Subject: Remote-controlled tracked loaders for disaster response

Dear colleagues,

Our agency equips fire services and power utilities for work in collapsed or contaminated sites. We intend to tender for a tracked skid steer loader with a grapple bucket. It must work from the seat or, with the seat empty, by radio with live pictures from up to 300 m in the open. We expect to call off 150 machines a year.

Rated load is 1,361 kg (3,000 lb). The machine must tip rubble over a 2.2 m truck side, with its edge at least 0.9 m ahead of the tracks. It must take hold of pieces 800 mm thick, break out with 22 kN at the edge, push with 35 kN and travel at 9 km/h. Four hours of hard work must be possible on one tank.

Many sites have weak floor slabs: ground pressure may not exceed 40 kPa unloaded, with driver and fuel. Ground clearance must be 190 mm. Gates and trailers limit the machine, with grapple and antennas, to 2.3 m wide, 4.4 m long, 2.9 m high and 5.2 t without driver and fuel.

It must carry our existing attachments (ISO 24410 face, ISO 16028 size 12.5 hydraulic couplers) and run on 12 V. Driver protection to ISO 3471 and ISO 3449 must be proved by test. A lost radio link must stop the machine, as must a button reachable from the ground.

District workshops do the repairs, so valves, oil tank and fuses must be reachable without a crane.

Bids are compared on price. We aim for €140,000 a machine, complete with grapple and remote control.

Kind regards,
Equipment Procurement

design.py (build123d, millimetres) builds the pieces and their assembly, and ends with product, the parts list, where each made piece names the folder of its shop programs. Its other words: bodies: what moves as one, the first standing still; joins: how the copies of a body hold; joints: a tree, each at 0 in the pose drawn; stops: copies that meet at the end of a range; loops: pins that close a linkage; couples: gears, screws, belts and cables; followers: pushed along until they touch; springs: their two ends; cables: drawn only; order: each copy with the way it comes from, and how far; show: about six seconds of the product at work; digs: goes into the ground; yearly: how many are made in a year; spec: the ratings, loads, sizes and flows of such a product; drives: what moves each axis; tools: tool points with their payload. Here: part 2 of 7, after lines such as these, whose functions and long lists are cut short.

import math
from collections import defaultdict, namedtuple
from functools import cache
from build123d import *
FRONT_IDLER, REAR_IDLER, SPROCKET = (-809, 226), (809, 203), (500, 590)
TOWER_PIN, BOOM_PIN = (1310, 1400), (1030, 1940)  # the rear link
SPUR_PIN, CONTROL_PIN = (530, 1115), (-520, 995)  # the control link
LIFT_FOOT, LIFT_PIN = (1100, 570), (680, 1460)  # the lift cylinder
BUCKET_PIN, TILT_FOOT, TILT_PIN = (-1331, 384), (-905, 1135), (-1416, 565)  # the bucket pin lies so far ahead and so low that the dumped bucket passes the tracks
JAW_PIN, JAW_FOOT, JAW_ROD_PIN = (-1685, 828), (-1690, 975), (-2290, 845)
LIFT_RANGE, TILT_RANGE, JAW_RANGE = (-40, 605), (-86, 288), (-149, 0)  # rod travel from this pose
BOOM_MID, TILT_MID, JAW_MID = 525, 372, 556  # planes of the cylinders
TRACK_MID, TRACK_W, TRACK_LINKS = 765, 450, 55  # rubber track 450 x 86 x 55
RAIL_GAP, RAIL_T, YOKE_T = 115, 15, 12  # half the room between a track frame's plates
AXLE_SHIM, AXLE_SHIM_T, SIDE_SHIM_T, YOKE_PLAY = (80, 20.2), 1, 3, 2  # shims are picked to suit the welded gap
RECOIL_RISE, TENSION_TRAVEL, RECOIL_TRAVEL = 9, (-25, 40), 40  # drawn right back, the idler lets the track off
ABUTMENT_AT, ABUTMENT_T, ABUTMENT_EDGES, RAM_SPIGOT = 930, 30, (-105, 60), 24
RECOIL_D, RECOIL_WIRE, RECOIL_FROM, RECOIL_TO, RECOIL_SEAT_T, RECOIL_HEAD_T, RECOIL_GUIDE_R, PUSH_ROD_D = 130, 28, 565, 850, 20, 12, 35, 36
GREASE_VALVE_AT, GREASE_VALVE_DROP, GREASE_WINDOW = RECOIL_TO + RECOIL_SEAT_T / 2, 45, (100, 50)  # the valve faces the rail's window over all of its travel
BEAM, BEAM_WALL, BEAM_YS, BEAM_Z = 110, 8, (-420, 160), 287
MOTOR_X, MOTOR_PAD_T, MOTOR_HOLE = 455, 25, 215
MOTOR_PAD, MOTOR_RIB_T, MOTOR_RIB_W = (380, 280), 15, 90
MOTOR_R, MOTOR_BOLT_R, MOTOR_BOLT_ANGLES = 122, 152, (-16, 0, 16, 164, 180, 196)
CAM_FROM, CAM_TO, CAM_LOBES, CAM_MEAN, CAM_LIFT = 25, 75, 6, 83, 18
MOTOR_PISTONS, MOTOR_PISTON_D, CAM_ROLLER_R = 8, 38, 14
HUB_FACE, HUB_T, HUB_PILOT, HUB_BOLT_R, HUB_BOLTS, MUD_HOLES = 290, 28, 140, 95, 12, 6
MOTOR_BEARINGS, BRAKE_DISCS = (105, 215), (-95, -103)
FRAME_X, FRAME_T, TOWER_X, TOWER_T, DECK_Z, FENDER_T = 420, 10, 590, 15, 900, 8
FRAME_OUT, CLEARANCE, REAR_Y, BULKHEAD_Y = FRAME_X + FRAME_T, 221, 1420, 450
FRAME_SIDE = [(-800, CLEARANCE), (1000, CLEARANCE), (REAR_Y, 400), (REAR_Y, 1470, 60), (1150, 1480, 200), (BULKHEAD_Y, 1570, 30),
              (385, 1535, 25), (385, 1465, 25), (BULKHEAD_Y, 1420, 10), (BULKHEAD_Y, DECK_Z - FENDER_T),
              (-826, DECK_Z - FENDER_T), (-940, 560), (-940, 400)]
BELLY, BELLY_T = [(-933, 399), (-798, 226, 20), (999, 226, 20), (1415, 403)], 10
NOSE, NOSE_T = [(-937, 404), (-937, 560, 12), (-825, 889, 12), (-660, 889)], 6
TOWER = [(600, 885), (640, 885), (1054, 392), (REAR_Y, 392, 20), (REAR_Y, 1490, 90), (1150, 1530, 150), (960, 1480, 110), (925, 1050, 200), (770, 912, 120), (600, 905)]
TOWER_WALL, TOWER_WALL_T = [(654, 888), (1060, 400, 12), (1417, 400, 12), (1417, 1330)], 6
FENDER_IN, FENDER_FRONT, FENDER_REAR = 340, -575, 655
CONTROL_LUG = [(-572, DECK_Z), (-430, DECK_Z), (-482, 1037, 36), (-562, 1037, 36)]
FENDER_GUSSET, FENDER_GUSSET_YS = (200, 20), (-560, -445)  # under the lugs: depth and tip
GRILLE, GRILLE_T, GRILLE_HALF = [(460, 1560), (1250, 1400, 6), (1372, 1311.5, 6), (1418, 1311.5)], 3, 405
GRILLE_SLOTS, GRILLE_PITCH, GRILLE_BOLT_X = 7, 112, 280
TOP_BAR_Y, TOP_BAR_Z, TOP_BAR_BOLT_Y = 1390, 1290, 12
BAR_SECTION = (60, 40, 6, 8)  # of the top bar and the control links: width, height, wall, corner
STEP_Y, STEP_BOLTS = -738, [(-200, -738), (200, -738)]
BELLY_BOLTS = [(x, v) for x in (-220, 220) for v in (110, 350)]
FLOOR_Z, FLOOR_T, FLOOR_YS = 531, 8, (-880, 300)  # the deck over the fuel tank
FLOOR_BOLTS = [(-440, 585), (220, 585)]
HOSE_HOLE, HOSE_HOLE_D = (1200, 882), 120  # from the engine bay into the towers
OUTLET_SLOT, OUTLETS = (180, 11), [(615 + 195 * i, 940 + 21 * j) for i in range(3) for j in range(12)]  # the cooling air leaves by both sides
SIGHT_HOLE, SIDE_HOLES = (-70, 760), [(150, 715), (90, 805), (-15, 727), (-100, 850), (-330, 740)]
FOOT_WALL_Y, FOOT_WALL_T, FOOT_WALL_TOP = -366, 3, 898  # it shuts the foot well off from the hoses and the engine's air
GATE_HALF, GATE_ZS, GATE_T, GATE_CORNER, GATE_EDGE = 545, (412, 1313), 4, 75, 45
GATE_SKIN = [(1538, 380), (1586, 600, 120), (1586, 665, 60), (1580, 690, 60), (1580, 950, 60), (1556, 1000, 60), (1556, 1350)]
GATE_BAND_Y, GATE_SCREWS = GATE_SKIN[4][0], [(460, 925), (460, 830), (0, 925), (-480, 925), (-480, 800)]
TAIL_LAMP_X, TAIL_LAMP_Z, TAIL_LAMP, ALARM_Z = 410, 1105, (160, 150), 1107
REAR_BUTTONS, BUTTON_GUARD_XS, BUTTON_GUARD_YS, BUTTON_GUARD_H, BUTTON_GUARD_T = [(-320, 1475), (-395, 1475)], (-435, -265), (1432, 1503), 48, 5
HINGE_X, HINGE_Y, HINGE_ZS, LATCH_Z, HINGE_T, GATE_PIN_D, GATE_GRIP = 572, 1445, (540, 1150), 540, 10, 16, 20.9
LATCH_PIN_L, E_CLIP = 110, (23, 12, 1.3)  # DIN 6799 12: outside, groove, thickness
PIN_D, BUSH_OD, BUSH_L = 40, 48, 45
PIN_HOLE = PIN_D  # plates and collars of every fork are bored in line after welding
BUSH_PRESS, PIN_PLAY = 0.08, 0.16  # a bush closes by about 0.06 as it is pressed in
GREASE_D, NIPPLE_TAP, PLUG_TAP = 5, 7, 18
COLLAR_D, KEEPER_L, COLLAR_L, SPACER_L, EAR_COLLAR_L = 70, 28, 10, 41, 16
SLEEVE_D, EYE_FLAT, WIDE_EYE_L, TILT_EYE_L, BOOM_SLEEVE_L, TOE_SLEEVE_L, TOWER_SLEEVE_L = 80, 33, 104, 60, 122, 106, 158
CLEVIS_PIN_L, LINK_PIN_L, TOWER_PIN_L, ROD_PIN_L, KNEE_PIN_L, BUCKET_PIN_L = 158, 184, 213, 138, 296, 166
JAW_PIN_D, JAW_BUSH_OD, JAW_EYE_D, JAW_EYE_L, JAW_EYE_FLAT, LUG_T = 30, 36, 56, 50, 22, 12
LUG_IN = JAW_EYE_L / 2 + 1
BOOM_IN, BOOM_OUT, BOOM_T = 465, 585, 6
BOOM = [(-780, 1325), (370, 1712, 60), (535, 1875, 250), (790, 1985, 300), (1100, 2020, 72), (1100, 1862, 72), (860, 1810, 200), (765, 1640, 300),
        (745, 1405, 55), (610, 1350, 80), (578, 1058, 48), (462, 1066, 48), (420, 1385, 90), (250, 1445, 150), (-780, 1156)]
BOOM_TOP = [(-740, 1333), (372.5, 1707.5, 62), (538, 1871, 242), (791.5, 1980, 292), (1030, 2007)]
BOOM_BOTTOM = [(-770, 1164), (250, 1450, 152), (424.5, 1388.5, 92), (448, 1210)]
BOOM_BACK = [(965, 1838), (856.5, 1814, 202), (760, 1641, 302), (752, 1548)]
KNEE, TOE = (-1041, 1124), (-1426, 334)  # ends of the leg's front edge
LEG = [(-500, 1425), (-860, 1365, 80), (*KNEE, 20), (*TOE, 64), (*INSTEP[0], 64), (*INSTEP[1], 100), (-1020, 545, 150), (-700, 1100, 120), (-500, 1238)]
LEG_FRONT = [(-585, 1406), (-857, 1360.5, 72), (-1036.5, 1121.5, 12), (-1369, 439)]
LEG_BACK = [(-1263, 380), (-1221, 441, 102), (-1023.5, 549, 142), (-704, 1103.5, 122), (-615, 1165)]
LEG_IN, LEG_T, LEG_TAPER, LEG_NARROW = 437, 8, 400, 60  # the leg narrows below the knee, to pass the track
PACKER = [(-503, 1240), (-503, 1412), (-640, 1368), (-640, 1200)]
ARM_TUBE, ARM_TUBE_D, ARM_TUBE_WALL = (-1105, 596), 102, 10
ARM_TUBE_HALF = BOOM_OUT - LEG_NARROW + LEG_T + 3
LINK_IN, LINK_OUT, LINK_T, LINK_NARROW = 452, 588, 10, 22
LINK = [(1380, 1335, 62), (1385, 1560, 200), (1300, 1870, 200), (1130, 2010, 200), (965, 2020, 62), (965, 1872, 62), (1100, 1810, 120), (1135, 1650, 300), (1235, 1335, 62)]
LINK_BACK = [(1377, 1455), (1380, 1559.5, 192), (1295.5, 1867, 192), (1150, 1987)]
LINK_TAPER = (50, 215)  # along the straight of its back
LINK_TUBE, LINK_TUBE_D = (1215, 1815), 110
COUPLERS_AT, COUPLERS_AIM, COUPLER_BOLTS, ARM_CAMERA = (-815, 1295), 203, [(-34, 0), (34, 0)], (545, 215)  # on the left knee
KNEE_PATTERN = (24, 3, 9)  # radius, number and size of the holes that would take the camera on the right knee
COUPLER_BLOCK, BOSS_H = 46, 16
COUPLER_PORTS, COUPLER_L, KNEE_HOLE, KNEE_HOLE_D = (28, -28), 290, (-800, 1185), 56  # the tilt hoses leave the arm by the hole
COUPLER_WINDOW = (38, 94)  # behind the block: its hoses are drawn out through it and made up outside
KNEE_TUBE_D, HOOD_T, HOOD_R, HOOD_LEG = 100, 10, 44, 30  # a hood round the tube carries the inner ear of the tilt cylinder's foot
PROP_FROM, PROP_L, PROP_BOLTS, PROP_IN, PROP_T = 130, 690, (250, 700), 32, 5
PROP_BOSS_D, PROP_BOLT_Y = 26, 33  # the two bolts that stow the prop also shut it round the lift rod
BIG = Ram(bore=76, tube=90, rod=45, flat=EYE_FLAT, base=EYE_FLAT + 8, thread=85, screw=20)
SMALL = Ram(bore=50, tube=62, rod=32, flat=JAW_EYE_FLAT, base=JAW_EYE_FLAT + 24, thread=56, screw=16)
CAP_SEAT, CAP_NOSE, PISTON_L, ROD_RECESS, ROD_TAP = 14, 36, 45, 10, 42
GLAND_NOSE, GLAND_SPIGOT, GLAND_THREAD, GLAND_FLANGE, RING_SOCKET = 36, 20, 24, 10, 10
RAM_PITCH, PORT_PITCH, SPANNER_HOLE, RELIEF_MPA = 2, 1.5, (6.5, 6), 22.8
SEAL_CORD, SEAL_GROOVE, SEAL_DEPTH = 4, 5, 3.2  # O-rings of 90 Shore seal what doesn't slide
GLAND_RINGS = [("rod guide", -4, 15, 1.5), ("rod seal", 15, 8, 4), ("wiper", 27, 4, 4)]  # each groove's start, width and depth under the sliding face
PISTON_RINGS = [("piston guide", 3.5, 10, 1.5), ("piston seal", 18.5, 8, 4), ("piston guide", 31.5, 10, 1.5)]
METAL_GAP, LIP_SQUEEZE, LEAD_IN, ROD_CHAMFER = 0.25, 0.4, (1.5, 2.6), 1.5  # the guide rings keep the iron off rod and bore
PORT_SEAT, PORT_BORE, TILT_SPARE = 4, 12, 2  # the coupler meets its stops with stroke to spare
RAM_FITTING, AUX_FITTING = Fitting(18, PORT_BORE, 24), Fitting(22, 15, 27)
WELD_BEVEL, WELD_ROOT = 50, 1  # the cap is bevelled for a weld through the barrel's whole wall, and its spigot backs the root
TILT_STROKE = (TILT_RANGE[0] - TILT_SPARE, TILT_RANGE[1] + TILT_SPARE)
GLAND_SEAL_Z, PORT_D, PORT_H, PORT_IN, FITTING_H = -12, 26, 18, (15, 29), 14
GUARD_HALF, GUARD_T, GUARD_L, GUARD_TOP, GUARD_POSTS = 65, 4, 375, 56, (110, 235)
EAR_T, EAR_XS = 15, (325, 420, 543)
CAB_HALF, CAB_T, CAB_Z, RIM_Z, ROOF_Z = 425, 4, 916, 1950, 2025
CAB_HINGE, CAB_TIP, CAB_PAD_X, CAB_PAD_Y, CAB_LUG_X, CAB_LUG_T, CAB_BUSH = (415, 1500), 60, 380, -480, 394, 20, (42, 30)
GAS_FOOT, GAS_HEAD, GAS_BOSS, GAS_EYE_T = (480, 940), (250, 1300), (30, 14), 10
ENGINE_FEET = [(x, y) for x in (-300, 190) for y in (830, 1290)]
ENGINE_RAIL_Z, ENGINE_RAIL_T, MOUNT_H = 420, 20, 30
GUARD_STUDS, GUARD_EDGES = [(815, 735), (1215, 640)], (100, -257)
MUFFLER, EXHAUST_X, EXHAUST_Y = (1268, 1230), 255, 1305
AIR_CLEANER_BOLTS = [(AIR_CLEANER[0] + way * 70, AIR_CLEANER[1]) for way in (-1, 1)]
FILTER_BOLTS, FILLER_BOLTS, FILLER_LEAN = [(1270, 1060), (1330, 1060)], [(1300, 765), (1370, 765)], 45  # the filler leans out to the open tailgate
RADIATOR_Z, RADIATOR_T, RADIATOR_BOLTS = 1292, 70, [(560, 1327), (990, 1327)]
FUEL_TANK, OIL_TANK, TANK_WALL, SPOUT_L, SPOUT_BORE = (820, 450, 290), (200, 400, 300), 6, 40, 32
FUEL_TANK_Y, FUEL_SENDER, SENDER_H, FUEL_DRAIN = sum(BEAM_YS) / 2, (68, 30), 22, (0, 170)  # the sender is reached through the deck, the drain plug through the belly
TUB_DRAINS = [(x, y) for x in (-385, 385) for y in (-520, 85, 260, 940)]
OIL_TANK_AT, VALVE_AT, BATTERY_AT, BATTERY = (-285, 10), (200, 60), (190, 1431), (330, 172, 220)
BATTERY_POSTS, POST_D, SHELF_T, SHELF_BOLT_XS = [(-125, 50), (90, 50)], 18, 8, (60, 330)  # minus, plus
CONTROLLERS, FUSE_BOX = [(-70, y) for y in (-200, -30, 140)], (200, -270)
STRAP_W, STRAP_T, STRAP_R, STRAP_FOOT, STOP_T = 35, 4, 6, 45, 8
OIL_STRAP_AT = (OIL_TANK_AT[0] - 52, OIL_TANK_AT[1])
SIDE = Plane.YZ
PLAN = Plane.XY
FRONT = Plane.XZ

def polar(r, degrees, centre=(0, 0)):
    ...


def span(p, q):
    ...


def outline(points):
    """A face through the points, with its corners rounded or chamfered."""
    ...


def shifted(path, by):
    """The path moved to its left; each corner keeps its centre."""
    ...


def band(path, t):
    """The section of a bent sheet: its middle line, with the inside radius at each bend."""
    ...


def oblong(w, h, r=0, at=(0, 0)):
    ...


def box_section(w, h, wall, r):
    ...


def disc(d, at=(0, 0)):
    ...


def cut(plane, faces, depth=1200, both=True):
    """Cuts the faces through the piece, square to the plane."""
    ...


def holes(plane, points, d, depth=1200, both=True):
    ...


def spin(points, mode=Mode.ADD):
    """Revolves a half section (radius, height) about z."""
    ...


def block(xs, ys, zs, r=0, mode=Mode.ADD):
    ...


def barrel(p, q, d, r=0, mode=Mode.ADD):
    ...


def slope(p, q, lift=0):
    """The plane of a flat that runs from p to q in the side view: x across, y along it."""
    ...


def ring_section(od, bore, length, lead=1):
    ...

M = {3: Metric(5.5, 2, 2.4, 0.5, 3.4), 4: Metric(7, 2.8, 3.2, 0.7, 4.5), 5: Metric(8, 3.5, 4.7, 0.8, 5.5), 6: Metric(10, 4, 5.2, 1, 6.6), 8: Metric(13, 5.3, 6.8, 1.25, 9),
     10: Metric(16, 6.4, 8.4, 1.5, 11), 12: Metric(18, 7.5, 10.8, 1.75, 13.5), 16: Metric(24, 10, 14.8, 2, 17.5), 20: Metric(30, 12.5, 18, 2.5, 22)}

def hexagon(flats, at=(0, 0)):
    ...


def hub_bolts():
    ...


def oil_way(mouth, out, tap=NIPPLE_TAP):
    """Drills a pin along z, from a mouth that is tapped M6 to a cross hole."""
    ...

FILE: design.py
@cache
def make_adjuster_ram():
    """It stands on the abutment."""
    foot, tip = RECOIL_TO + RECOIL_SEAT_T + TENSION_TRAVEL[1], RECOIL_TO + TENSION_TRAVEL[0]
    with BuildPart() as ram:
        spin([(0, tip - 15), (24, tip - 15), (24, tip), (20, tip), (20, foot), (40, foot, -2), (40, ABUTMENT_AT, -2), (RAM_SPIGOT / 2, ABUTMENT_AT),
              (RAM_SPIGOT / 2, ABUTMENT_AT + 10, -1), (0, ABUTMENT_AT + 10)])
    return ram.part


@cache
def make_track_adjuster():
    """The grease barrel: it seats the recoil spring, and its tie rod holds the spring's preload."""
    valve, floor = (GREASE_VALVE_DROP, GREASE_VALVE_AT), RECOIL_TO - 15 + TENSION_TRAVEL[0] - TENSION_TRAVEL[1]
    nut, nose = RECOIL_FROM + 95, RECOIL_FROM + 125 + RECOIL_TRAVEL
    with BuildPart() as adjuster:
        spin([(0, nut - 15), (22, nut - 15), (22, nut), (15, nut), (15, nose), (RECOIL_GUIDE_R, nose, -2), (RECOIL_GUIDE_R, RECOIL_TO), (24.1, RECOIL_TO), (24.1, floor - 2), (0, floor - 2)])
        extrude(PLAN.offset(RECOIL_TO) * (oblong(RECOIL_D, RECOIL_D, 10) - disc(40.2)), RECOIL_SEAT_T)  # square, so that the rail's cover keeps it from turning
        for s in (-1, 1):  # a grease valve points at either rail, so that one unit serves both tracks
            extrude(SIDE * hexagon(14, valve), s * (RAIL_GAP - 20))
            barrel((0, *valve), (s * (RAIL_GAP - 10), *valve), 7, 2)
    return adjuster.part


@cache
def make_recoil_spring():
    """7 active coils, 342 free, 810 N/mm: 46 kN as fitted, over the 42.5 kN of a motor stalled in reverse, and 79 kN at the end of the recoil."""
    with BuildPart() as spring:
        spin(ring_section(RECOIL_D, RECOIL_D - 2 * RECOIL_WIRE, RECOIL_TO - RECOIL_FROM, 0))
    return spring.part


@cache
def make_recoil_head():
    socket = PUSH_ROD_D / 2 + 0.25
    with BuildPart() as head:
        spin([(0, 15), (socket, 15), (socket, -RECOIL_HEAD_T, -3), (RECOIL_D / 2, -RECOIL_HEAD_T, -2), (RECOIL_D / 2, 0), (RECOIL_GUIDE_R, 0), (RECOIL_GUIDE_R, 125, -2),
              (15.1, 125), (15.1, 95), (22.5, 95), (22.5, 35), (0, 35)])
    return head.part


@cache
def make_cross_beam():
    with BuildPart() as beam:
        extrude(SIDE * box_section(BEAM, BEAM, BEAM_WALL, 2 * BEAM_WALL), TRACK_MID - RAIL_GAP - RAIL_T, both=True)
    return beam.part


def motor_bolts(centre=(0, 0)):
    return [polar(MOTOR_BOLT_R, a, centre) for a in MOTOR_BOLT_ANGLES]


@cache
def make_motor_pad():
    with BuildPart() as pad:
        extrude(oblong(*MOTOR_PAD, 90), MOTOR_PAD_T)
        holes(PLAN, [(0, 0)], MOTOR_HOLE)
        holes(PLAN, motor_bolts(), 16)
    return pad.part


def motor_rib(top):
    """One at each end of a motor's pad leads the track's pull into the belly, and into the fender or the tower"""
    with BuildPart() as rib:
        extrude(FRONT * outline([(0, CLEARANCE), (25, CLEARANCE), (MOTOR_RIB_W, SPROCKET[1] - 130, 60), (MOTOR_RIB_W, SPROCKET[1] + 70, 60), (25, top), (0, top)]), MOTOR_RIB_T / 2, both=True)
    return rib.part


@cache
def make_front_motor_rib():
    return motor_rib(DECK_Z - FENDER_T)


@cache
def make_rear_motor_rib():
    (y0, z0, _), (y1, z1, _) = shifted(TOWER_WALL[:2], -TOWER_WALL_T / 2)
    return motor_rib(z0 + (z1 - z0) * (SPROCKET[0] + MOTOR_PAD[0] / 2 + MOTOR_RIB_T - y0) / (y1 - y0))


# ---------------------------------------------------------------- the radial-piston track motor, bought as a unit
def roller_radius(angle):
    """How far a piston's roller stands from the axis."""
    return CAM_MEAN + CAM_LIFT / 2 * math.cos(math.radians(CAM_LOBES * angle))


def case_screws():
    return [polar(112, 15 + 30 * k) for k in range(12)]


@cache
def make_motor_bearing_housing():
    with BuildPart() as housing:
        spin([(56, CAM_TO + 12), (100, CAM_TO + 12), (100, CAM_TO), (MOTOR_R, CAM_TO), (MOTOR_R, 102, 6), (92, 112, 12), (85, 258, 3), (70, 258), (70, 246), (65, 246),
              (65, MOTOR_BEARINGS[1]), (56, MOTOR_BEARINGS[1]), (56, MOTOR_BEARINGS[0] + 30), (65, MOTOR_BEARINGS[0] + 30), (65, MOTOR_BEARINGS[0] - 2), (56, MOTOR_BEARINGS[0] - 2)])
    return housing.part


@cache
def make_motor_cam_ring():
    points = []
    for k in range(CAM_LOBES * 24):
        angle = 15 * k / CAM_LOBES
        r, rise = roller_radius(angle), -CAM_LOBES * CAM_LIFT / 2 * math.sin(math.radians(CAM_LOBES * angle))
        points.append(polar(CAM_ROLLER_R + 0.05, angle - math.degrees(math.atan2(rise, r)), polar(r, angle)))
    with BuildPart() as ring:
        extrude(PLAN.offset(CAM_FROM) * disc(2 * MOTOR_R), CAM_TO - CAM_FROM)
        cut(PLAN, [Face(Wire([Edge.make_spline([Vector(*p) for p in points], periodic=True)]))])
        holes(PLAN, case_screws(), 11)
    return ring.part


@cache
def make_motor_rear_housing():
    with BuildPart() as housing:
        extrude(disc(2 * MOTOR_R), CAM_FROM)
        extrude(outline([(x * 175, y * 55, 25) if k % 2 else (x * 60, y * 105) for x, y, k in ((1, -1, 0), (1, -1, 1), (1, 1, 1), (1, 1, 0), (-1, 1, 0), (-1, 1, 1), (-1, -1, 1), (-1, -1, 0))]), CAM_FROM)
        extrude(outline([(-70, 78, 6), (-98, 10, 20), (-60, -82, 30), (60, -82, 30), (98, 10, 20), (70, 78, 6)]), -85)  # the port block
        holes(PLAN, motor_bolts(), M[16].hole)
        spin([(0, -85), (30, -85), (30, -40), (58, -40), (58, 15), (92, 15), (92, CAM_FROM), (0, CAM_FROM)], Mode.SUBTRACT)
        for x in (-35, 35):
            barrel((x, 78, -60), (x, 55, -60), 16, mode=Mode.SUBTRACT)
    return housing.part


@cache
def make_motor_distributor():
    with BuildPart() as distributor:
        spin(ring_section(116, 62, CAM_FROM + 41.8))
        holes(PLAN.offset(30), [polar(45, 180 * (k + 0.5) / CAM_LOBES) for k in range(2 * CAM_LOBES)], 9, 60, both=False)
    return distributor.part


@cache
def make_motor_brake_housing():
    with BuildPart() as housing:
        spin([(30, -85), (82, -85), (82, -100, 3), (76, -100), (76, -150, 6), (0, -150), (0, -140), (62, -140), (62, -91), (30, -91)])
        extrude([PLAN.offset(-100) * disc(10, polar(76, 45 * k)) for k in range(8)], -8)
    return housing.part


@cache
def make_motor_brake_piston():
    with BuildPart() as piston:
        spin([(30, BRAKE_DISCS[-1] - 4), (62, BRAKE_DISCS[-1] - 4), (62, -128), (0, -128), (0, -118), (30, -118)])
    return piston.part


@cache
def make_motor_brake_spring():
    with BuildPart() as spring:
        spin([(22, -128), (61, -136), (61, -140), (22, -132)])
    return spring.part


@cache
def make_motor_fixed_disc():
    with BuildPart() as plate:
        spin(ring_section(124, 60, 4, 0))
    return plate.part


@cache
def make_motor_brake_disc():
    with BuildPart() as plate:
        spin(ring_section(116, 50, 3.8, 0))
    return plate.part


@cache
def make_motor_bearing_cup():
    with BuildPart() as cup:
        spin([(65, 0), (65, 30), (60.5, 30), (55, 0)])
    return cup.part


@cache
def make_motor_bearing_cone():
    with BuildPart() as cone:
        spin([(40, 0), (54.95, 0), (60.45, 30), (40, 30)])
    return cone.part


@cache
def make_motor_face_seal():
    with BuildPart() as seal:
        spin(ring_section(140, 110, HUB_FACE - HUB_T - 246.1))
    return seal.part


@cache
def make_motor_shaft():
    with BuildPart() as shaft:
        spin([(0, -112), (25, -112, -1), (25, CAM_FROM), (28, CAM_FROM), (28, CAM_TO - 2), (40, CAM_TO - 2), (40, 245), (50, 245), (50, HUB_FACE - HUB_T), (115, HUB_FACE - HUB_T, -2),
              (115, HUB_FACE, -2), (HUB_PILOT / 2, HUB_FACE), (HUB_PILOT / 2, HUB_FACE + 30, -2), (0, HUB_FACE + 30)])
        holes(PLAN, hub_bolts(), 16)
    return shaft.part


@cache
def make_motor_piston_block():
    with BuildPart() as rotor:
        spin([(28, CAM_FROM + 2), (84, CAM_FROM + 2), (84, CAM_TO - 2), (28, CAM_TO - 2)])
        extrude(PLAN.offset(CAM_FROM + 2) * outline([polar(82 if k % 4 < 2 else 78, 360 * k / 192) for k in range(192)]), -5)  # toothed ring for the speed pickup
        holes(PLAN.offset(CAM_FROM + 2), [(0, 0)], 124, -6, both=False)
        for k in range(MOTOR_PISTONS):
            barrel((*polar(48, 360 * k / MOTOR_PISTONS), 50), (*polar(90, 360 * k / MOTOR_PISTONS), 50), MOTOR_PISTON_D + 0.1, mode=Mode.SUBTRACT)
    return rotor.part


@cache
def make_motor_piston():
    with BuildPart() as piston:
        barrel((-25, 0, 0), (-4, 0, 0), MOTOR_PISTON_D)
        barrel((0, 0, -12), (0, 0, 12), 2 * CAM_ROLLER_R)
    return piston.part


# ================================================================ main frame
@cache
def make_frame_side():
    with BuildPart() as side:
        extrude(SIDE * outline(FRAME_SIDE), FRAME_T)
        holes(SIDE, [TOWER_PIN, LIFT_FOOT], PIN_HOLE)
        holes(SIDE, [SPROCKET], MOTOR_HOLE)
        holes(SIDE, [CAB_HINGE], M[16].hole)
        holes(SIDE, FLOOR_BOLTS, M[8].hole)
        holes(SIDE, GUARD_STUDS, 30)  # a socket reaches the belt guard's bolts from the tower
        holes(SIDE, RADIATOR_BOLTS + AIR_CLEANER_BOLTS + FILTER_BOLTS + FILLER_BOLTS, M[10].hole)
        holes(SIDE, [HOSE_HOLE], HOSE_HOLE_D)
        holes(SIDE, SIDE_HOLES, 16.5)
        holes(SIDE, [SIGHT_HOLE], 24)
        holes(SIDE, [GAS_FOOT], GAS_BOSS[0] + 0.3)
        cut(SIDE, [oblong(*OUTLET_SLOT, 5, p) for p in OUTLETS])
        cut(SIDE, [oblong(BEAM + 0.4, BEAM + 0.4, 16, (y, BEAM_Z)) for y in BEAM_YS] + [oblong(30, 70, 15, (250, 790))])
    return side.part


@cache
def make_belly():
    with BuildPart() as belly:
        extrude(SIDE * band(BELLY, BELLY_T), FRAME_X, both=True)
        rear = slope(BELLY[2], BELLY[3])
        cut(rear, [oblong(380, 220, 30, (0, 230))], 20)
        holes(rear, BELLY_BOLTS, 10, 20)
        holes(PLAN, [(FUEL_DRAIN[0], FUEL_TANK_Y + FUEL_DRAIN[1])], 44)
        holes(PLAN, TUB_DRAINS, 18)
    return belly.part


@cache
def make_belly_cover():
    with BuildPart() as cover:
        extrude(oblong(490, 290, 25, (0, 230)), -6)
        holes(PLAN, BELLY_BOLTS, M[10].hole)
    return cover.part


@cache
def make_nose():
    with BuildPart() as nose:
        extrude(SIDE * band(NOSE, NOSE_T), FRAME_X, both=True)
        holes(slope(NOSE[1], NOSE[2]), [(x, 200) for x in (-270, -90, 90, 270)], 16.5, 20)
        holes(PLAN.offset(NOSE[3][1]), STEP_BOLTS, 6, 20)
    return nose.part


@cache
def make_step():
    with BuildPart() as step:
        extrude(oblong(470, 130, 15, (0, STEP_Y)), 6)
        holes(PLAN, STEP_BOLTS, M[6].hole)
        holes(PLAN, [(40 * i, STEP_Y + 38 * j) for i in range(-4, 5) for j in (-1, 0, 1)], 22)
    return step.part


@cache
def make_fender():
    with BuildPart() as fender:
        extrude(outline([(FENDER_IN, FENDER_FRONT, 10), (TOWER_X, FENDER_FRONT), (TOWER_X, FENDER_REAR), (FRAME_OUT, FENDER_REAR), (FRAME_OUT, BULKHEAD_Y), (FENDER_IN, BULKHEAD_Y, 10)]), FENDER_T / 2, both=True)
        holes(PLAN, [(CAB_PAD_X, CAB_PAD_Y)], M[12].hole)
    return fender.part


@cache
def make_fender_gusset():
    (depth, tip), width = FENDER_GUSSET, TOWER_X - FRAME_OUT
    with BuildPart() as gusset:
        extrude(FRONT * outline([(0, 0), (width, 0), (width, -tip), (tip, -depth), (0, -depth)]), LUG_T / 2, both=True)
    return gusset.part


@cache
def make_cab_boss():
    with BuildPart() as boss:  # tapped M12
        spin([(6, 0), (15, 0), (15, BOSS_H, -1), (6, BOSS_H)])
    return boss.part


@cache
def make_control_lug():
    with BuildPart() as lug:
        extrude(SIDE * outline(CONTROL_LUG), LUG_T)
        holes(SIDE, [CONTROL_PIN], PIN_HOLE)
    return lug.part


@cache
def make_tower_plate():
    with BuildPart() as plate:
        extrude(SIDE * outline(TOWER), TOWER_T)
        holes(SIDE, [TOWER_PIN, LIFT_FOOT], PIN_HOLE)
    return plate.part


@cache
def make_tower_wall():
    with BuildPart() as wall:
        extrude(SIDE * band(TOWER_WALL, TOWER_WALL_T), TOWER_X - FRAME_OUT)
        holes(PLAN.offset(TOWER_WALL[1][1]), [((TOWER_X - FRAME_OUT) / 2, 1200)], 40, 20)  # drain
        cut(slope(*TOWER_WALL[:2]), [oblong(90, 60, 25, ((TOWER_X - FRAME_OUT) / 2, 493))], 20)  # a grease gun reaches the lift cylinder's foot
    return wall.part


def grille_plane(lift):
    return slope(GRILLE[0], GRILLE[1], lift)


@cache
def make_bulkhead():
    t = 6
    ledge = grille_plane(-(GRILLE_T + t) / 2)
    start, end = ledge.from_local_coords((0, 0)), ledge.from_local_coords((0, 52))
    corner = (BULKHEAD_Y + t / 2, start.Z + (start.Y - BULKHEAD_Y - t / 2) * (start.Z - end.Z) / (end.Y - start.Y), 10)
    with BuildPart() as bulkhead:
        extrude(SIDE * band([(corner[0], DECK_Z + 2), corner, (end.Y, end.Z)], t), FRAME_X, both=True)
        holes(ledge, [(x, 36) for x in (-GRILLE_BOLT_X, GRILLE_BOLT_X)], 6, 10)
    return bulkhead.part


@cache
def make_top_bar():
    with BuildPart() as bar:
        extrude(SIDE * box_section(*BAR_SECTION), FRAME_X, both=True)
        holes(PLAN, [(x, TOP_BAR_BOLT_Y) for x in (-GRILLE_BOLT_X, GRILLE_BOLT_X)], 6, both=False)
    return bar.part


@cache
def make_grille():
    with BuildPart() as grille:
        extrude(SIDE * band(GRILLE, GRILLE_T), GRILLE_HALF, both=True)
        cut(grille_plane(0), [oblong(26, 690, 13, (GRILLE_PITCH * (k - GRILLE_SLOTS // 2), 420)) for k in range(GRILLE_SLOTS)], 10)
        holes(grille_plane(0), [(x, 36) for x in (-GRILLE_BOLT_X, GRILLE_BOLT_X)], M[6].hole, 10)
        holes(slope(GRILLE[1], GRILLE[2]), [(EXHAUST_X, 68)], 92, 10)
        holes(PLAN, [(x, TOP_BAR_Y + TOP_BAR_BOLT_Y) for x in (-GRILLE_BOLT_X, GRILLE_BOLT_X)], M[6].hole, 1400)
    return grille.part


@cache
def make_engine_rail():
    with BuildPart() as rail:
        extrude(oblong(2 * FRAME_X, 80), ENGINE_RAIL_T)
        holes(PLAN, sorted({(x, 0) for x, _ in ENGINE_FEET}), 12)
        holes(PLAN, [(x, 0) for x in SHELF_BOLT_XS], 10)
    return rail.part


def strap_bolts(at, size):
    return [(at[0], at[1] + way * (size[1] / 2 + STRAP_FOOT - 14)) for way in (-1, 1)]


def valve_bolts(at=(0, 0)):
    return [(at[0] + x, at[1] + y) for x in (-110, 110) for y in (-85, 85)]


def controller_bolts(at=(0, 0)):
    return [(at[0] + x, at[1]) for x in (-85, 85)]


@cache
def make_deck():
    x, z = FRAME_X - SIDE_SHIM_T - FLOOR_T / 2, FLOOR_Z + FLOOR_T / 2
    with BuildPart() as deck:
        extrude(FRONT.offset(-FLOOR_YS[1]) * band([(-x, z + 80), (-x, z, 12), (x, z, 12), (x, z + 80)], FLOOR_T), FLOOR_YS[1] - FLOOR_YS[0])
        holes(SIDE, FLOOR_BOLTS, 8)
        holes(PLAN, strap_bolts(OIL_STRAP_AT, OIL_TANK) + valve_bolts(VALVE_AT) + [p for at in (*CONTROLLERS, FUSE_BOX) for p in controller_bolts(at)], 8)
        holes(PLAN, [(FUEL_SENDER[0], FUEL_TANK_Y + FUEL_SENDER[1])], 66)
    return deck.part


@cache
def make_foot_wall():
    half, under = FRAME_X - SIDE_SHIM_T - FLOOR_T - 1, DECK_Z - FENDER_T - 3
    right = [(half, FLOOR_Z + FLOOR_T, 14), (half, under, 5), (FENDER_IN - 4, under), (FENDER_IN - 4, FOOT_WALL_TOP)]
    with BuildPart() as wall:
        extrude(FRONT * outline(right + [(-p[0], *p[1:]) for p in reversed(right)]), FOOT_WALL_T / 2, both=True)
    return wall.part


@cache
def make_foot_wall_seal():
    top = CAB_Z - CAB_T - FOOT_WALL_TOP
    with BuildPart() as seal:  # as the cab's floor squeezes it
        extrude(SIDE * outline([(-4, -7), (4, -7), (4, 2), (9, 5, 3), (9, top, 5), (-9, top, 5), (-9, 5, 3), (-4, 2)]), FENDER_IN - 4, both=True)
        cut(SIDE, [oblong(FOOT_WALL_T, 20, 0, (0, -10))])
    return seal.part


# ---------------------------------------------------------------- tailgate
def gate_form(wall, back=0):
    """The tailgate as a solid, so much inside its skin."""
    plane = FRONT.offset(back - REAR_Y - 0.5)
    with BuildPart() as form:
        extrude(plane * oblong(2 * (GATE_HALF - wall), GATE_ZS[1] - GATE_ZS[0] - 2 * wall, GATE_CORNER - wall, (0, sum(GATE_ZS) / 2)), -300 - back)
        skin = shifted(GATE_SKIN, wall)
        cut(SIDE, [outline([*skin, (2000, skin[-1][1]), (2000, skin[0][1])])])
        fillet([e for e in form.edges() if e.bounding_box().min.Y > REAR_Y + 50 and e.bounding_box().size.X < 2 * GATE_HALF - 50
                or e.bounding_box().min.Y > REAR_Y + 50 and abs(e.center().Z - sum(GATE_ZS) / 2) > 400], GATE_EDGE - wall)
    return form.part


def tail_lamp_screws():
    return [(0, way * (TAIL_LAMP[1] / 2 - 8)) for way in (-1, 1)]


def gate_openings():
    """Windows (x, z, width, height) and holes (x, z, diameter) in the tailgate's upper panel."""
    windows = [(s * TAIL_LAMP_X, TAIL_LAMP_Z, TAIL_LAMP[0] - 20, TAIL_LAMP[1] - 36) for s in (-1, 1)]
    screws = [(x + dx, z + dz, 4) for x, z, *_ in windows for dx, dz in tail_lamp_screws()]
    return windows, screws + [(0, ALARM_Z, 75)] + [(x, ALARM_Z - 62, M[6].hole) for x in (-35, 35)]


@cache
def make_tailgate():
    windows, rounds = gate_openings()
    with BuildPart() as gate:
        add(gate_form(0))
        add(gate_form(GATE_T, 5), mode=Mode.SUBTRACT)
        cut(FRONT, [oblong(w, h, 12, (x, z)) for x, z, w, h in windows] + [disc(d, (x, z)) for x, z, d in rounds], 2000)
        holes(FRONT.offset(-GATE_BAND_Y), GATE_SCREWS, 6, 2 * GATE_T)
        holes(PLAN.offset(GATE_ZS[1]), REAR_BUTTONS, M[8].hole, 2 * GATE_T)
    return gate.part


@cache
def make_button_guard():
    (right, left), (front, rear) = BUTTON_GUARD_XS, BUTTON_GUARD_YS
    with BuildPart() as guard:
        extrude(band([(right, rear), (right, front, 6), (left, front, 6), (left, rear)], BUTTON_GUARD_T), BUTTON_GUARD_H)
        fillet(guard.edges().filter_by(Axis.X).group_by(Axis.Y)[-1].group_by(Axis.Z)[-1], 15)
    return guard.part


@cache
def make_tower_hinge_lug():
    with BuildPart() as lug:
        extrude(outline([(-22, REAR_Y - HINGE_Y), (22, REAR_Y - HINGE_Y), (18, 18, 16), (-18, 18, 16)]), HINGE_T)
        holes(PLAN, [(0, 0)], GATE_PIN_D + 0.3)
    return lug.part


@cache
def make_gate_hinge_lug():
    wall, stop = HINGE_X - GATE_HALF, REAR_Y - HINGE_Y  # its outer edge meets the tower with the gate square open
    with BuildPart() as lug:
        extrude(outline([(wall, -18), (wall, 45), (stop, 26), (stop, -18, 24)]), HINGE_T / 2, both=True)
        holes(PLAN, [(0, 0)], GATE_PIN_D + 0.3)
    return lug.part


@cache
def make_gate_pin():
    r, root, low, end = GATE_PIN_D / 2, E_CLIP[1] / 2, -GATE_GRIP - E_CLIP[2] - 0.05, -GATE_GRIP - 10
    with BuildPart() as pin:
        spin([(0, end), (r, end, -1), (r, low), (root, low), (root, -GATE_GRIP), (r, -GATE_GRIP), (r, 0), (12, 0), (12, 8, -1), (0, 8)])
    return pin.part


@cache
def make_latch_pin():
    with BuildPart() as pin:
        spin([(0, -LATCH_PIN_L), (GATE_PIN_D / 2, -LATCH_PIN_L, -2), (GATE_PIN_D / 2, 0), (12, 0), (12, 25, -2), (0, 25)])
    return pin.part


@cache
def make_e_clip():
    with BuildPart() as clip:
        spin(ring_section(*E_CLIP, 0))
        block((0, 14), (-5.2, 5.2), (-1, 2), mode=Mode.SUBTRACT)
    return clip.part


@cache
def make_tail_lamp():
    w, h = TAIL_LAMP
    with BuildPart() as lamp:
        extrude(oblong(w, h, 14), 8)
        extrude(oblong(w - 22, h - 38, 12), -55)
        cut(PLAN.offset(2), [oblong(52, 96, 6, (x, 0)) for x in (-32, 32)], 10, both=False)
        holes(PLAN, tail_lamp_screws(), M[4].hole)
    return lamp.part

@cache
def make_lamp_lens():
    with BuildPart() as lens:
        block((-26, 26), (-48, 48), (0, 14), 6)
    return lens.part


@cache
def make_reversing_alarm():
    with BuildPart() as alarm:
        extrude(oblong(100, 130, 12, (0, -15)), -50)
        holes(PLAN, [(0, 0)], 66, -25, both=False)
        holes(PLAN, [(x, -62) for x in (-35, 35)], 6, -14, both=False)
    return alarm.part


# ================================================================ pins, collars and bushes
def pivot_pin(length):
    """A pin, from its outer end down, with the hole for its cross bolt."""
    r = (PIN_D - PIN_PLAY) / 2
    with BuildPart() as pin:
        spin([(0, -length), (r, -length, -1), (r, 0, -1), (0, 0)])
        holes(SIDE, [(0, -KEEPER_L / 2)], M[10].hole)
    return pin.part


# A tilt cylinder's foot lies under its hood, and is greased from the inner end of its pin
KNEE_GREASE_WAY = (-KNEE_PIN_L, TILT_MID - BOOM_OUT - LEG_T - KEEPER_L)


@cache
def make_clevis_pin():
    return pivot_pin(CLEVIS_PIN_L)


@cache
def make_link_pin():
    return pivot_pin(LINK_PIN_L)


@cache
def make_tower_pin():
    return pivot_pin(TOWER_PIN_L)


@cache
def make_tilt_rod_pin():
    return pivot_pin(ROD_PIN_L)


@cache
def make_knee_pin():
    with BuildPart() as pin:
        add(pivot_pin(KNEE_PIN_L))
        oil_way(*KNEE_GREASE_WAY)
    return pin.part


@cache
def make_bucket_pin():
    return pivot_pin(BUCKET_PIN_L)


@cache
def make_keeper_collar():
    with BuildPart() as collar:
        spin(ring_section(COLLAR_D, PIN_HOLE, KEEPER_L))
        holes(SIDE, [(0, KEEPER_L / 2)], 10)
        holes(SIDE, [(0, KEEPER_L / 2)], M[10].hole, both=False)
    return collar.part


def sleeve(od, bore, length, flat=0, nipple=False):
    """A turned sleeve about z, from its middle; a flat on +x takes what is welded to it, a grease nipple sits on +y."""
    with BuildPart() as part:
        spin([(r, z - length / 2, lead) for r, z, lead in ring_section(od, bore, length)])
        if flat:
            block((flat, od), (-od, od), (-length, length), mode=Mode.SUBTRACT)
        if nipple:
            barrel((0, 0, 0), (0, od, 0), 6, mode=Mode.SUBTRACT)
    return part.part


@cache
def make_pin_collar():
    return sleeve(COLLAR_D, PIN_HOLE, COLLAR_L)


@cache
def make_spacer_collar():
    return sleeve(COLLAR_D, PIN_HOLE, SPACER_L)


@cache
def make_ear_collar():
    return sleeve(COLLAR_D, PIN_HOLE, EAR_COLLAR_L)


@cache
def make_knee_tube():
    return sleeve(KNEE_TUBE_D, PIN_HOLE, BOOM_OUT + LEG_T - EAR_XS[1])


@cache
def make_arm_sleeve():
    return sleeve(SLEEVE_D, BUSH_OD, BOOM_SLEEVE_L, nipple=True)


@cache
def make_toe_sleeve():
    return sleeve(SLEEVE_D, BUSH_OD, TOE_SLEEVE_L, nipple=True)


@cache
def make_tower_sleeve():
    return sleeve(SLEEVE_D, BUSH_OD, TOWER_SLEEVE_L, nipple=True)


@cache
def make_wide_eye():
    return sleeve(SLEEVE_D, BUSH_OD, WIDE_EYE_L, EYE_FLAT, nipple=True)


@cache
def make_tilt_eye():
    return sleeve(SLEEVE_D, BUSH_OD, TILT_EYE_L, EYE_FLAT, nipple=True)


@cache
def make_jaw_eye():
    return sleeve(JAW_EYE_D, JAW_BUSH_OD, JAW_EYE_L, JAW_EYE_FLAT)


@cache
def make_tine_sleeve():
    return sleeve(JAW_EYE_D, JAW_BUSH_OD, JAW_EYE_L)


@cache
def make_pivot_bush():
    with BuildPart() as bush:  # alone in a short eye, it has its hole under the nipple
        add(sleeve(BUSH_OD + BUSH_PRESS, PIN_D, BUSH_L))
        barrel((0, 0, 0), (0, BUSH_OD, 0), GREASE_D, mode=Mode.SUBTRACT)
    return bush.part


@cache
def make_jaw_bush():
    return sleeve(JAW_BUSH_OD + BUSH_PRESS, JAW_PIN_D, JAW_EYE_L - 2)


JAW_GRIP = 2 * (LUG_IN + LUG_T) + 0.5


JAW_PIN_HEAD, GREASE_Z = 6, -LUG_IN - LUG_T


def plain_jaw_pin():
    r, groove = (JAW_PIN_D - PIN_PLAY) / 2, 14.3  # groove for a circlip DIN 471 30
    with BuildPart() as pin:
        spin([(0, JAW_PIN_HEAD), (20, JAW_PIN_HEAD, -1), (20, 0), (r, 0), (r, -JAW_GRIP), (groove, -JAW_GRIP), (groove, -JAW_GRIP - 1.6), (r, -JAW_GRIP - 1.6), (r, -JAW_GRIP - 7, -1), (0, -JAW_GRIP - 7)])
    return pin.part


@cache
def make_jaw_pin():
    with BuildPart() as pin:  # grease goes from the nipple in its head to the middle of the bush
        add(plain_jaw_pin())
        holes(PLAN.offset(JAW_PIN_HEAD), [(0, 0)], 6, -NIPPLE_TAP, both=False)
        spin([(0, GREASE_Z - GREASE_D - 1), (GREASE_D / 2, GREASE_Z - GREASE_D + 0.5), (GREASE_D / 2, 0), (0, 0)], Mode.SUBTRACT)
        barrel((0, 0, GREASE_Z), (0, JAW_PIN_D, GREASE_Z), GREASE_D - 1, mode=Mode.SUBTRACT)
    return pin.part


@cache
def make_circlip():
    with BuildPart() as clip:
        spin(ring_section(38, 28.6, 1.5, 0))
        block((0, 30), (-2, 2), (-1, 3), mode=Mode.SUBTRACT)
    return clip.part


# ================================================================ lift arms
@cache
def make_boom_plate():
    with BuildPart() as plate:
        extrude(SIDE * outline(BOOM), BOOM_T)
        holes(SIDE, [LIFT_PIN, SPUR_PIN], PIN_HOLE)
        holes(SIDE, [BOOM_PIN], SLEEVE_D + 0.4)
    return plate.part


def boom_strip(path):
    with BuildPart() as strip:
        extrude(SIDE * band(path, BOOM_T), (BOOM_OUT - BOOM_IN) / 2 - BOOM_T, both=True)
    return strip.part


@cache
def make_boom_top():
    return boom_strip(BOOM_TOP)


@cache
def make_boom_bottom():
    return boom_strip(BOOM_BOTTOM)


@cache
def make_boom_back():
    return boom_strip(BOOM_BACK)


def leg_holes():
    holes(SIDE, [BUCKET_PIN], SLEEVE_D + 0.4)
    holes(SIDE, [TILT_FOOT], KNEE_TUBE_D + 0.4)
    holes(SIDE, [ARM_TUBE], ARM_TUBE_D + 0.3)


@cache
def make_leg_inner_plate():
    with BuildPart() as plate:
        extrude(SIDE * outline(LEG), LEG_T)
        leg_holes()
        holes(SIDE, [polar(x, COUPLERS_AIM, COUPLERS_AT) for x, _ in COUPLER_BOLTS], 8)
        holes(SIDE, [KNEE_HOLE], KNEE_HOLE_D)
        cut(SIDE, [Pos(*COUPLERS_AT) * Rot(0, 0, COUPLERS_AIM) * oblong(*COUPLER_WINDOW, 18)])
    return plate.part


def joggle(x, step, stations, t):
    """The middle line of a side plate whose inner face steps in from x between two stations."""
    return [(x + t / 2, -1200), (x + t / 2, stations[0], 2.5 * t), (x + t / 2 - step, stations[1], 2.5 * t), (x + t / 2 - step, 1200)]


def outside_of(path, t):
    """All that lies outside that plate's inner face."""
    inner = shifted([(*p[:2], p[2] + t / 2) if len(p) > 2 else p for p in path], t / 2)
    return outline([*inner, (900, 1200), (900, -1200)])


LEG_JOGGLE, LEG_PLANE = joggle(BOOM_OUT, LEG_NARROW, (0, LEG_TAPER), LEG_T), slope(KNEE, TOE)
LINK_PLANE = slope(LINK_BACK[2], LINK_BACK[1])
LINK_JOGGLE = joggle(LINK_OUT, LINK_NARROW, [s + 50 for s in LINK_TAPER], LINK_T)


def stepped_plate(points, plane, path, t):
    """A side plate with two bends, cut to its outline square to its two end flats."""
    with BuildPart() as plate:
        extrude(plane * band(path, t), 900, both=True)
        extrude(SIDE * outline(points), 900, mode=Mode.INTERSECT)
    return plate.part


@cache
def make_left_leg_plate():
    with BuildPart() as plate:
        add(stepped_plate(LEG, LEG_PLANE, LEG_JOGGLE, LEG_T))
        leg_holes()
    return plate.part


def tapered_strip(path, inner, plane, plate, t):
    """A strip that closes the box between a flat plate and a stepped one."""
    with BuildPart() as strip:
        extrude(SIDE.offset(inner) * band(path, BOOM_T), 200)
        cut(plane, [outside_of(plate, t)])
    return strip.part


@cache
def make_left_leg_front():
    return tapered_strip(LEG_FRONT, LEG_IN + LEG_T, LEG_PLANE, LEG_JOGGLE, LEG_T)


@cache
def make_camera_boss():
    with BuildPart() as boss:  # tapped M8
        spin([(4, 0), (26, 0), (26, BOSS_H, -1), (4, BOSS_H)])
    return boss.part


@cache
def make_left_leg_back():
    return tapered_strip(LEG_BACK, LEG_IN + LEG_T, LEG_PLANE, LEG_JOGGLE, LEG_T)


def mirrored(part):
    with BuildPart() as other:
        add(part.mirror(Plane.YZ))
    return other.part


@cache
def make_right_leg_plate():
    return mirrored(make_left_leg_plate())


@cache
def make_right_leg_front():
    r, count, d = KNEE_PATTERN
    with BuildPart() as front:
        add(mirrored(make_left_leg_front()))
        holes(slope(LEG_FRONT[2], LEG_FRONT[1]), [polar(r, 90 + 360 * k / count, (-ARM_CAMERA[0], ARM_CAMERA[1])) for k in range(count)], d, BOOM_T)
    return front.part


@cache
def make_right_leg_back():
    return mirrored(make_left_leg_back())


@cache
def make_knee_packer():
    with BuildPart() as packer:
        extrude(SIDE * outline(PACKER), BOOM_IN - LEG_IN - LEG_T)
    return packer.part


@cache
def make_knee_hood():
    r = (KNEE_TUBE_D + HOOD_T) / 2 + 0.15
    with BuildPart() as hood:  # open toward +x, along the cylinder
        extrude(band([(HOOD_LEG, r), (-r, r, HOOD_R), (-r, -r, HOOD_R), (HOOD_LEG, -r)], HOOD_T), LEG_IN - EAR_XS[0] - EAR_T)
    return hood.part


@cache
def make_knee_ear():
    r = KNEE_TUBE_D / 2 + HOOD_T
    with BuildPart() as plate:
        extrude(outline([(HOOD_LEG, r, 5), (-r, r, HOOD_R + HOOD_T), (-r, -r, HOOD_R + HOOD_T), (HOOD_LEG, -r, 5), (HOOD_LEG + 8, 0, 60)]), EAR_T)
        holes(PLAN, [(0, 0)], PIN_HOLE)
    return plate.part


def tube(d, wall, length):
    with BuildPart() as part:
        extrude(disc(d), length / 2, both=True)
        holes(PLAN, [(0, 0)], d - 2 * wall, length)
    return part.part


@cache
def make_arm_tube():
    return tube(ARM_TUBE_D, ARM_TUBE_WALL, 2 * ARM_TUBE_HALF)


@cache
def make_arm_tube_cap():
    with BuildPart() as cap:
        extrude(disc(ARM_TUBE_D - 2 * ARM_TUBE_WALL - 0.3), -BOOM_T)
    return cap.part


@cache
def make_link_tube():
    return tube(LINK_TUBE_D, 8, 2 * (LINK_IN + LINK_T + 40))


@cache
def make_link_inner_plate():
    with BuildPart() as plate:
        extrude(SIDE * outline(LINK), LINK_T)
        holes(SIDE, [BOOM_PIN], PIN_HOLE)
        holes(SIDE, [TOWER_PIN], SLEEVE_D + 0.4)
        holes(SIDE, [LINK_TUBE], LINK_TUBE_D + 0.3)
    return plate.part


@cache
def make_left_link_plate():
    with BuildPart() as plate:
        add(stepped_plate(LINK, LINK_PLANE, LINK_JOGGLE, LINK_T))
        holes(SIDE, [BOOM_PIN], PIN_HOLE)
        holes(SIDE, [TOWER_PIN], SLEEVE_D + 0.4)
    return plate.part


@cache
def make_right_link_plate():
    return mirrored(make_left_link_plate())


@cache
def make_left_link_back():
    return tapered_strip(LINK_BACK, LINK_IN + LINK_T, LINK_PLANE, LINK_JOGGLE, LINK_T)


@cache
def make_right_link_back():
    return mirrored(make_left_link_back())


@cache
def make_control_link():
    with BuildPart() as link:
        extrude(PLAN.offset(EYE_FLAT) * box_section(*BAR_SECTION), span(CONTROL_PIN, SPUR_PIN) - 2 * EYE_FLAT)
    return link.part


@cache
def make_arm_prop():
    x, web, edge = PROP_IN + PROP_T / 2, -(BAR_SECTION[1] + PROP_T) / 2, PROP_BOLT_Y + 15
    with BuildPart() as prop:
        extrude(PLAN.offset(PROP_FROM) * band([(-x, edge), (-x, web, 8), (x, web, 8), (x, edge)], PROP_T), PROP_L)
        holes(SIDE, [(PROP_BOLT_Y, z) for z in PROP_BOLTS], M[12].hole)
    return prop.part


@cache
def make_prop_boss():
    return tube(PROP_BOSS_D, 6, 2 * PROP_IN)


# ================================================================ cylinders, along z from the foot's pin
def barrel_end(ram, travel):
    return ram.base + CAP_NOSE + PISTON_L + travel[1] - travel[0] + GLAND_NOSE


def rod_start(ram, travel):
    return ram.base + CAP_NOSE - travel[0] + PISTON_L - ROD_RECESS


def ports(ram, travel):
    return (ram.base + CAP_SEAT + PORT_IN[0], barrel_end(ram, travel) - PORT_IN[1])


def groove(r, z, inward=True):
    """Four corners of a seal groove in a face of that radius, going up."""
    root = r - SEAL_DEPTH if inward else r + SEAL_DEPTH
    return [(r, z - SEAL_GROOVE / 2), (root, z - SEAL_GROOVE / 2), (root, z + SEAL_GROOVE / 2), (r, z + SEAL_GROOVE / 2)]


def ring_grooves(face, rings, way):
    """The corners, going up, of the grooves beside a sliding face of that radius: outside it (1) or inside it (-1)."""
    return [(face + way * deep, z) for _, start, width, depth in rings for deep, z in ((METAL_GAP, start), (depth, start), (depth, start + width), (METAL_GAP, start + width))]


@cache
def make_ram_ring(ram, kind):
    """A guide ring, lip seal or wiper; the seals are drawn free, and their grooves squeeze them."""
    width, depth = next(ring[2:] for ring in GLAND_RINGS + PISTON_RINGS if ring[0] == kind)
    face, way = (ram.bore / 2, -1) if "piston" in kind else (ram.rod / 2, 1)
    near, far = -LIP_SQUEEZE, depth + LIP_SQUEEZE
    section = {"rod seal": [(near, 0.2), (1, 0.2), (depth / 2, 4), (depth - 1, 0.2), (far, 0.2), (far, 5), (depth, width), (0, width), (near, 5)],
               "wiper": [(0.5, 0), (depth, 0), (depth, width), (0, width), (0, width / 2)],
               "piston seal": [(near, 0.2, -1), (far, 0.2, -1), (far, width - 0.2, -1), (near, width - 0.2, -1)]}.get(kind, [(0.04, 0.1), (depth, 0.1), (depth, width - 0.1), (0.04, width - 0.1)])
    with BuildPart() as ring:
        spin([(face + way * p[0], *p[1:]) for p in section])
    return ring.part


def ram_barrel(ram, travel):
    foot, end, bore, outside = ram.base + CAP_SEAT, barrel_end(ram, travel), ram.bore / 2, ram.tube / 2
    with BuildPart() as part:
        spin([(bore, foot), (outside, foot), (outside, end), (bore + LEAD_IN[0], end), (bore, end - LEAD_IN[1])])
        holes(FRONT.offset(-outside), [(0, z) for z in ports(ram, travel)], PORT_D, PORT_SEAT)
        holes(FRONT, [(0, z) for z in ports(ram, travel)], PORT_BORE, -ram.tube, both=False)
    return part.part


def ram_rod(ram, travel, foot, head):
    start = rod_start(ram, travel)
    with BuildPart() as rod:
        barrel((0, 0, start), (0, 0, span(foot, head) - ram.flat), ram.rod)
        chamfer(rod.edges().filter_by(GeomType.CIRCLE), ROD_CHAMFER)
        holes(PLAN.offset(start), [(0, 0)], ram.screw, ROD_TAP, both=False)
    return rod.part


def ram_cap(ram):
    boss, spigot = ram.rod / 2 + 1, ram.bore / 2 - 0.1
    root = ram.bore / 2 + WELD_ROOT
    rim = CAP_SEAT - (ram.tube / 2 - root) * math.tan(math.radians(WELD_BEVEL))
    with BuildPart() as cap:
        spin([(0, ram.flat - ram.base), (boss, ram.flat - ram.base, -1), (boss, 0), (ram.tube / 2, 0, -0.5), (ram.tube / 2, rim), (root, CAP_SEAT), (spigot, CAP_SEAT),
              (spigot, CAP_SEAT + 6, -1), (21, CAP_SEAT + 6), (21, CAP_NOSE, -1), (0, CAP_NOSE)])
    return cap.part


def ram_head_ring(ram):
    outside, socket = ram.tube / 2 + 6, ram.tube / 2 + 0.15
    with BuildPart() as ring:
        spin([(socket, -RING_SOCKET, -1), (outside, -RING_SOCKET, -1), (outside, GLAND_THREAD, -1), (ram.thread / 2, GLAND_THREAD), (ram.thread / 2, 0), (socket, 0)])
    return ring.part


def spanner_holes(ram):
    return [(x * (ram.tube / 2 - 4), 0) for x in (-1, 1)]


def ram_gland(ram):
    bore, spigot, thread, top = ram.rod / 2 + METAL_GAP, ram.bore / 2 - 0.05, ram.thread / 2, GLAND_THREAD + GLAND_FLANGE
    with BuildPart() as gland:
        spin([(bore, -GLAND_NOSE, -1), (bore + 7, -GLAND_NOSE, -1), (bore + 7, -GLAND_SPIGOT), (spigot, -GLAND_SPIGOT, -1), *groove(spigot, GLAND_SEAL_Z), (spigot, 1), (thread, 1, -1.5),
              (thread, GLAND_THREAD - 5), (thread - 1.8, GLAND_THREAD - 5), (thread - 1.8, GLAND_THREAD), (ram.tube / 2 + 4, GLAND_THREAD), (ram.tube / 2 + 4, top, -1), (bore, top, -1),
              *ring_grooves(ram.rod / 2, GLAND_RINGS, 1)[::-1]])
        holes(PLAN.offset(top), spanner_holes(ram), SPANNER_HOLE[0], -SPANNER_HOLE[1], both=False)
    return gland.part


def ram_piston(ram):
    r, head, hole, seat = ram.bore / 2 - METAL_GAP, 0.75 * ram.screw + 1, M[ram.screw].hole / 2, ram.rod / 2 + 0.05
    with BuildPart() as piston:
        spin([(head, 0, -0.5), (r, 0, -1), *ring_grooves(ram.bore / 2, PISTON_RINGS, -1), (r, PISTON_L, -1), (seat, PISTON_L, -0.5), *groove(seat, PISTON_L - ROD_RECESS / 2, inward=False)[::-1],
              (seat, PISTON_L - ROD_RECESS), (hole, PISTON_L - ROD_RECESS), (hole, 21), (head, 21)])
    return piston.part


@cache
def make_lift_barrel():
    return ram_barrel(BIG, LIFT_RANGE)


@cache
def make_tilt_barrel():
    return ram_barrel(BIG, TILT_STROKE)


@cache
def make_jaw_barrel():
    return ram_barrel(SMALL, JAW_RANGE)


@cache
def make_lift_rod():
    return ram_rod(BIG, LIFT_RANGE, LIFT_FOOT, LIFT_PIN)


@cache
def make_tilt_rod():
    return ram_rod(BIG, TILT_STROKE, TILT_FOOT, TILT_PIN)


@cache
def make_jaw_rod():
    return ram_rod(SMALL, JAW_RANGE, JAW_FOOT, JAW_ROD_PIN)


@cache
def make_large_cap():
    return ram_cap(BIG)


@cache
def make_small_cap():
    return ram_cap(SMALL)


@cache
def make_large_head_ring():
    return ram_head_ring(BIG)


@cache
def make_small_head_ring():
    return ram_head_ring(SMALL)


@cache
def make_large_gland():
    return ram_gland(BIG)


@cache
def make_small_gland():
    return ram_gland(SMALL)


@cache
def make_large_piston():
    return ram_piston(BIG)


@cache
def make_small_piston():
    return ram_piston(SMALL)


@cache
def make_port_boss():
    r = RAM_FITTING.thread / 2
    with BuildPart() as boss:  # port ISO 9974, M18 x 1.5
        spin([(r, -PORT_SEAT), (PORT_D / 2 - 0.1, -PORT_SEAT, -0.5), (PORT_D / 2 - 0.1, 0), (15, 0), (15, PORT_H, -1), (r, PORT_H)])
    return boss.part


@cache
def make_hose_fitting(size):
    with BuildPart() as fitting:
        spin([(size.bore / 2, -12), (size.thread / 2, -12, -0.6), (size.thread / 2, FITTING_H, -1), (size.bore / 2, FITTING_H)])
        extrude(hexagon(size.flats) - disc(size.bore), 8)
    return fitting.part


@cache
def make_guard_post():
    with BuildPart() as post:
        spin(ring_section(20, 8, GUARD_TOP - SMALL.tube / 2, 0))
    return post.part


@cache
def make_ram_guard():
    x, y = GUARD_HALF - GUARD_T / 2, -GUARD_TOP - GUARD_T / 2
    with BuildPart() as guard:
        extrude(band([(-x, 45), (-x, y, 6), (x, y, 6), (x, 45)], GUARD_T), GUARD_L)
        cut(SIDE, [outline([(-20, -1), (46, -1), (46, 80)])])
        holes(FRONT, [(0, z) for z in GUARD_POSTS], M[8].hole)
    return guard.part
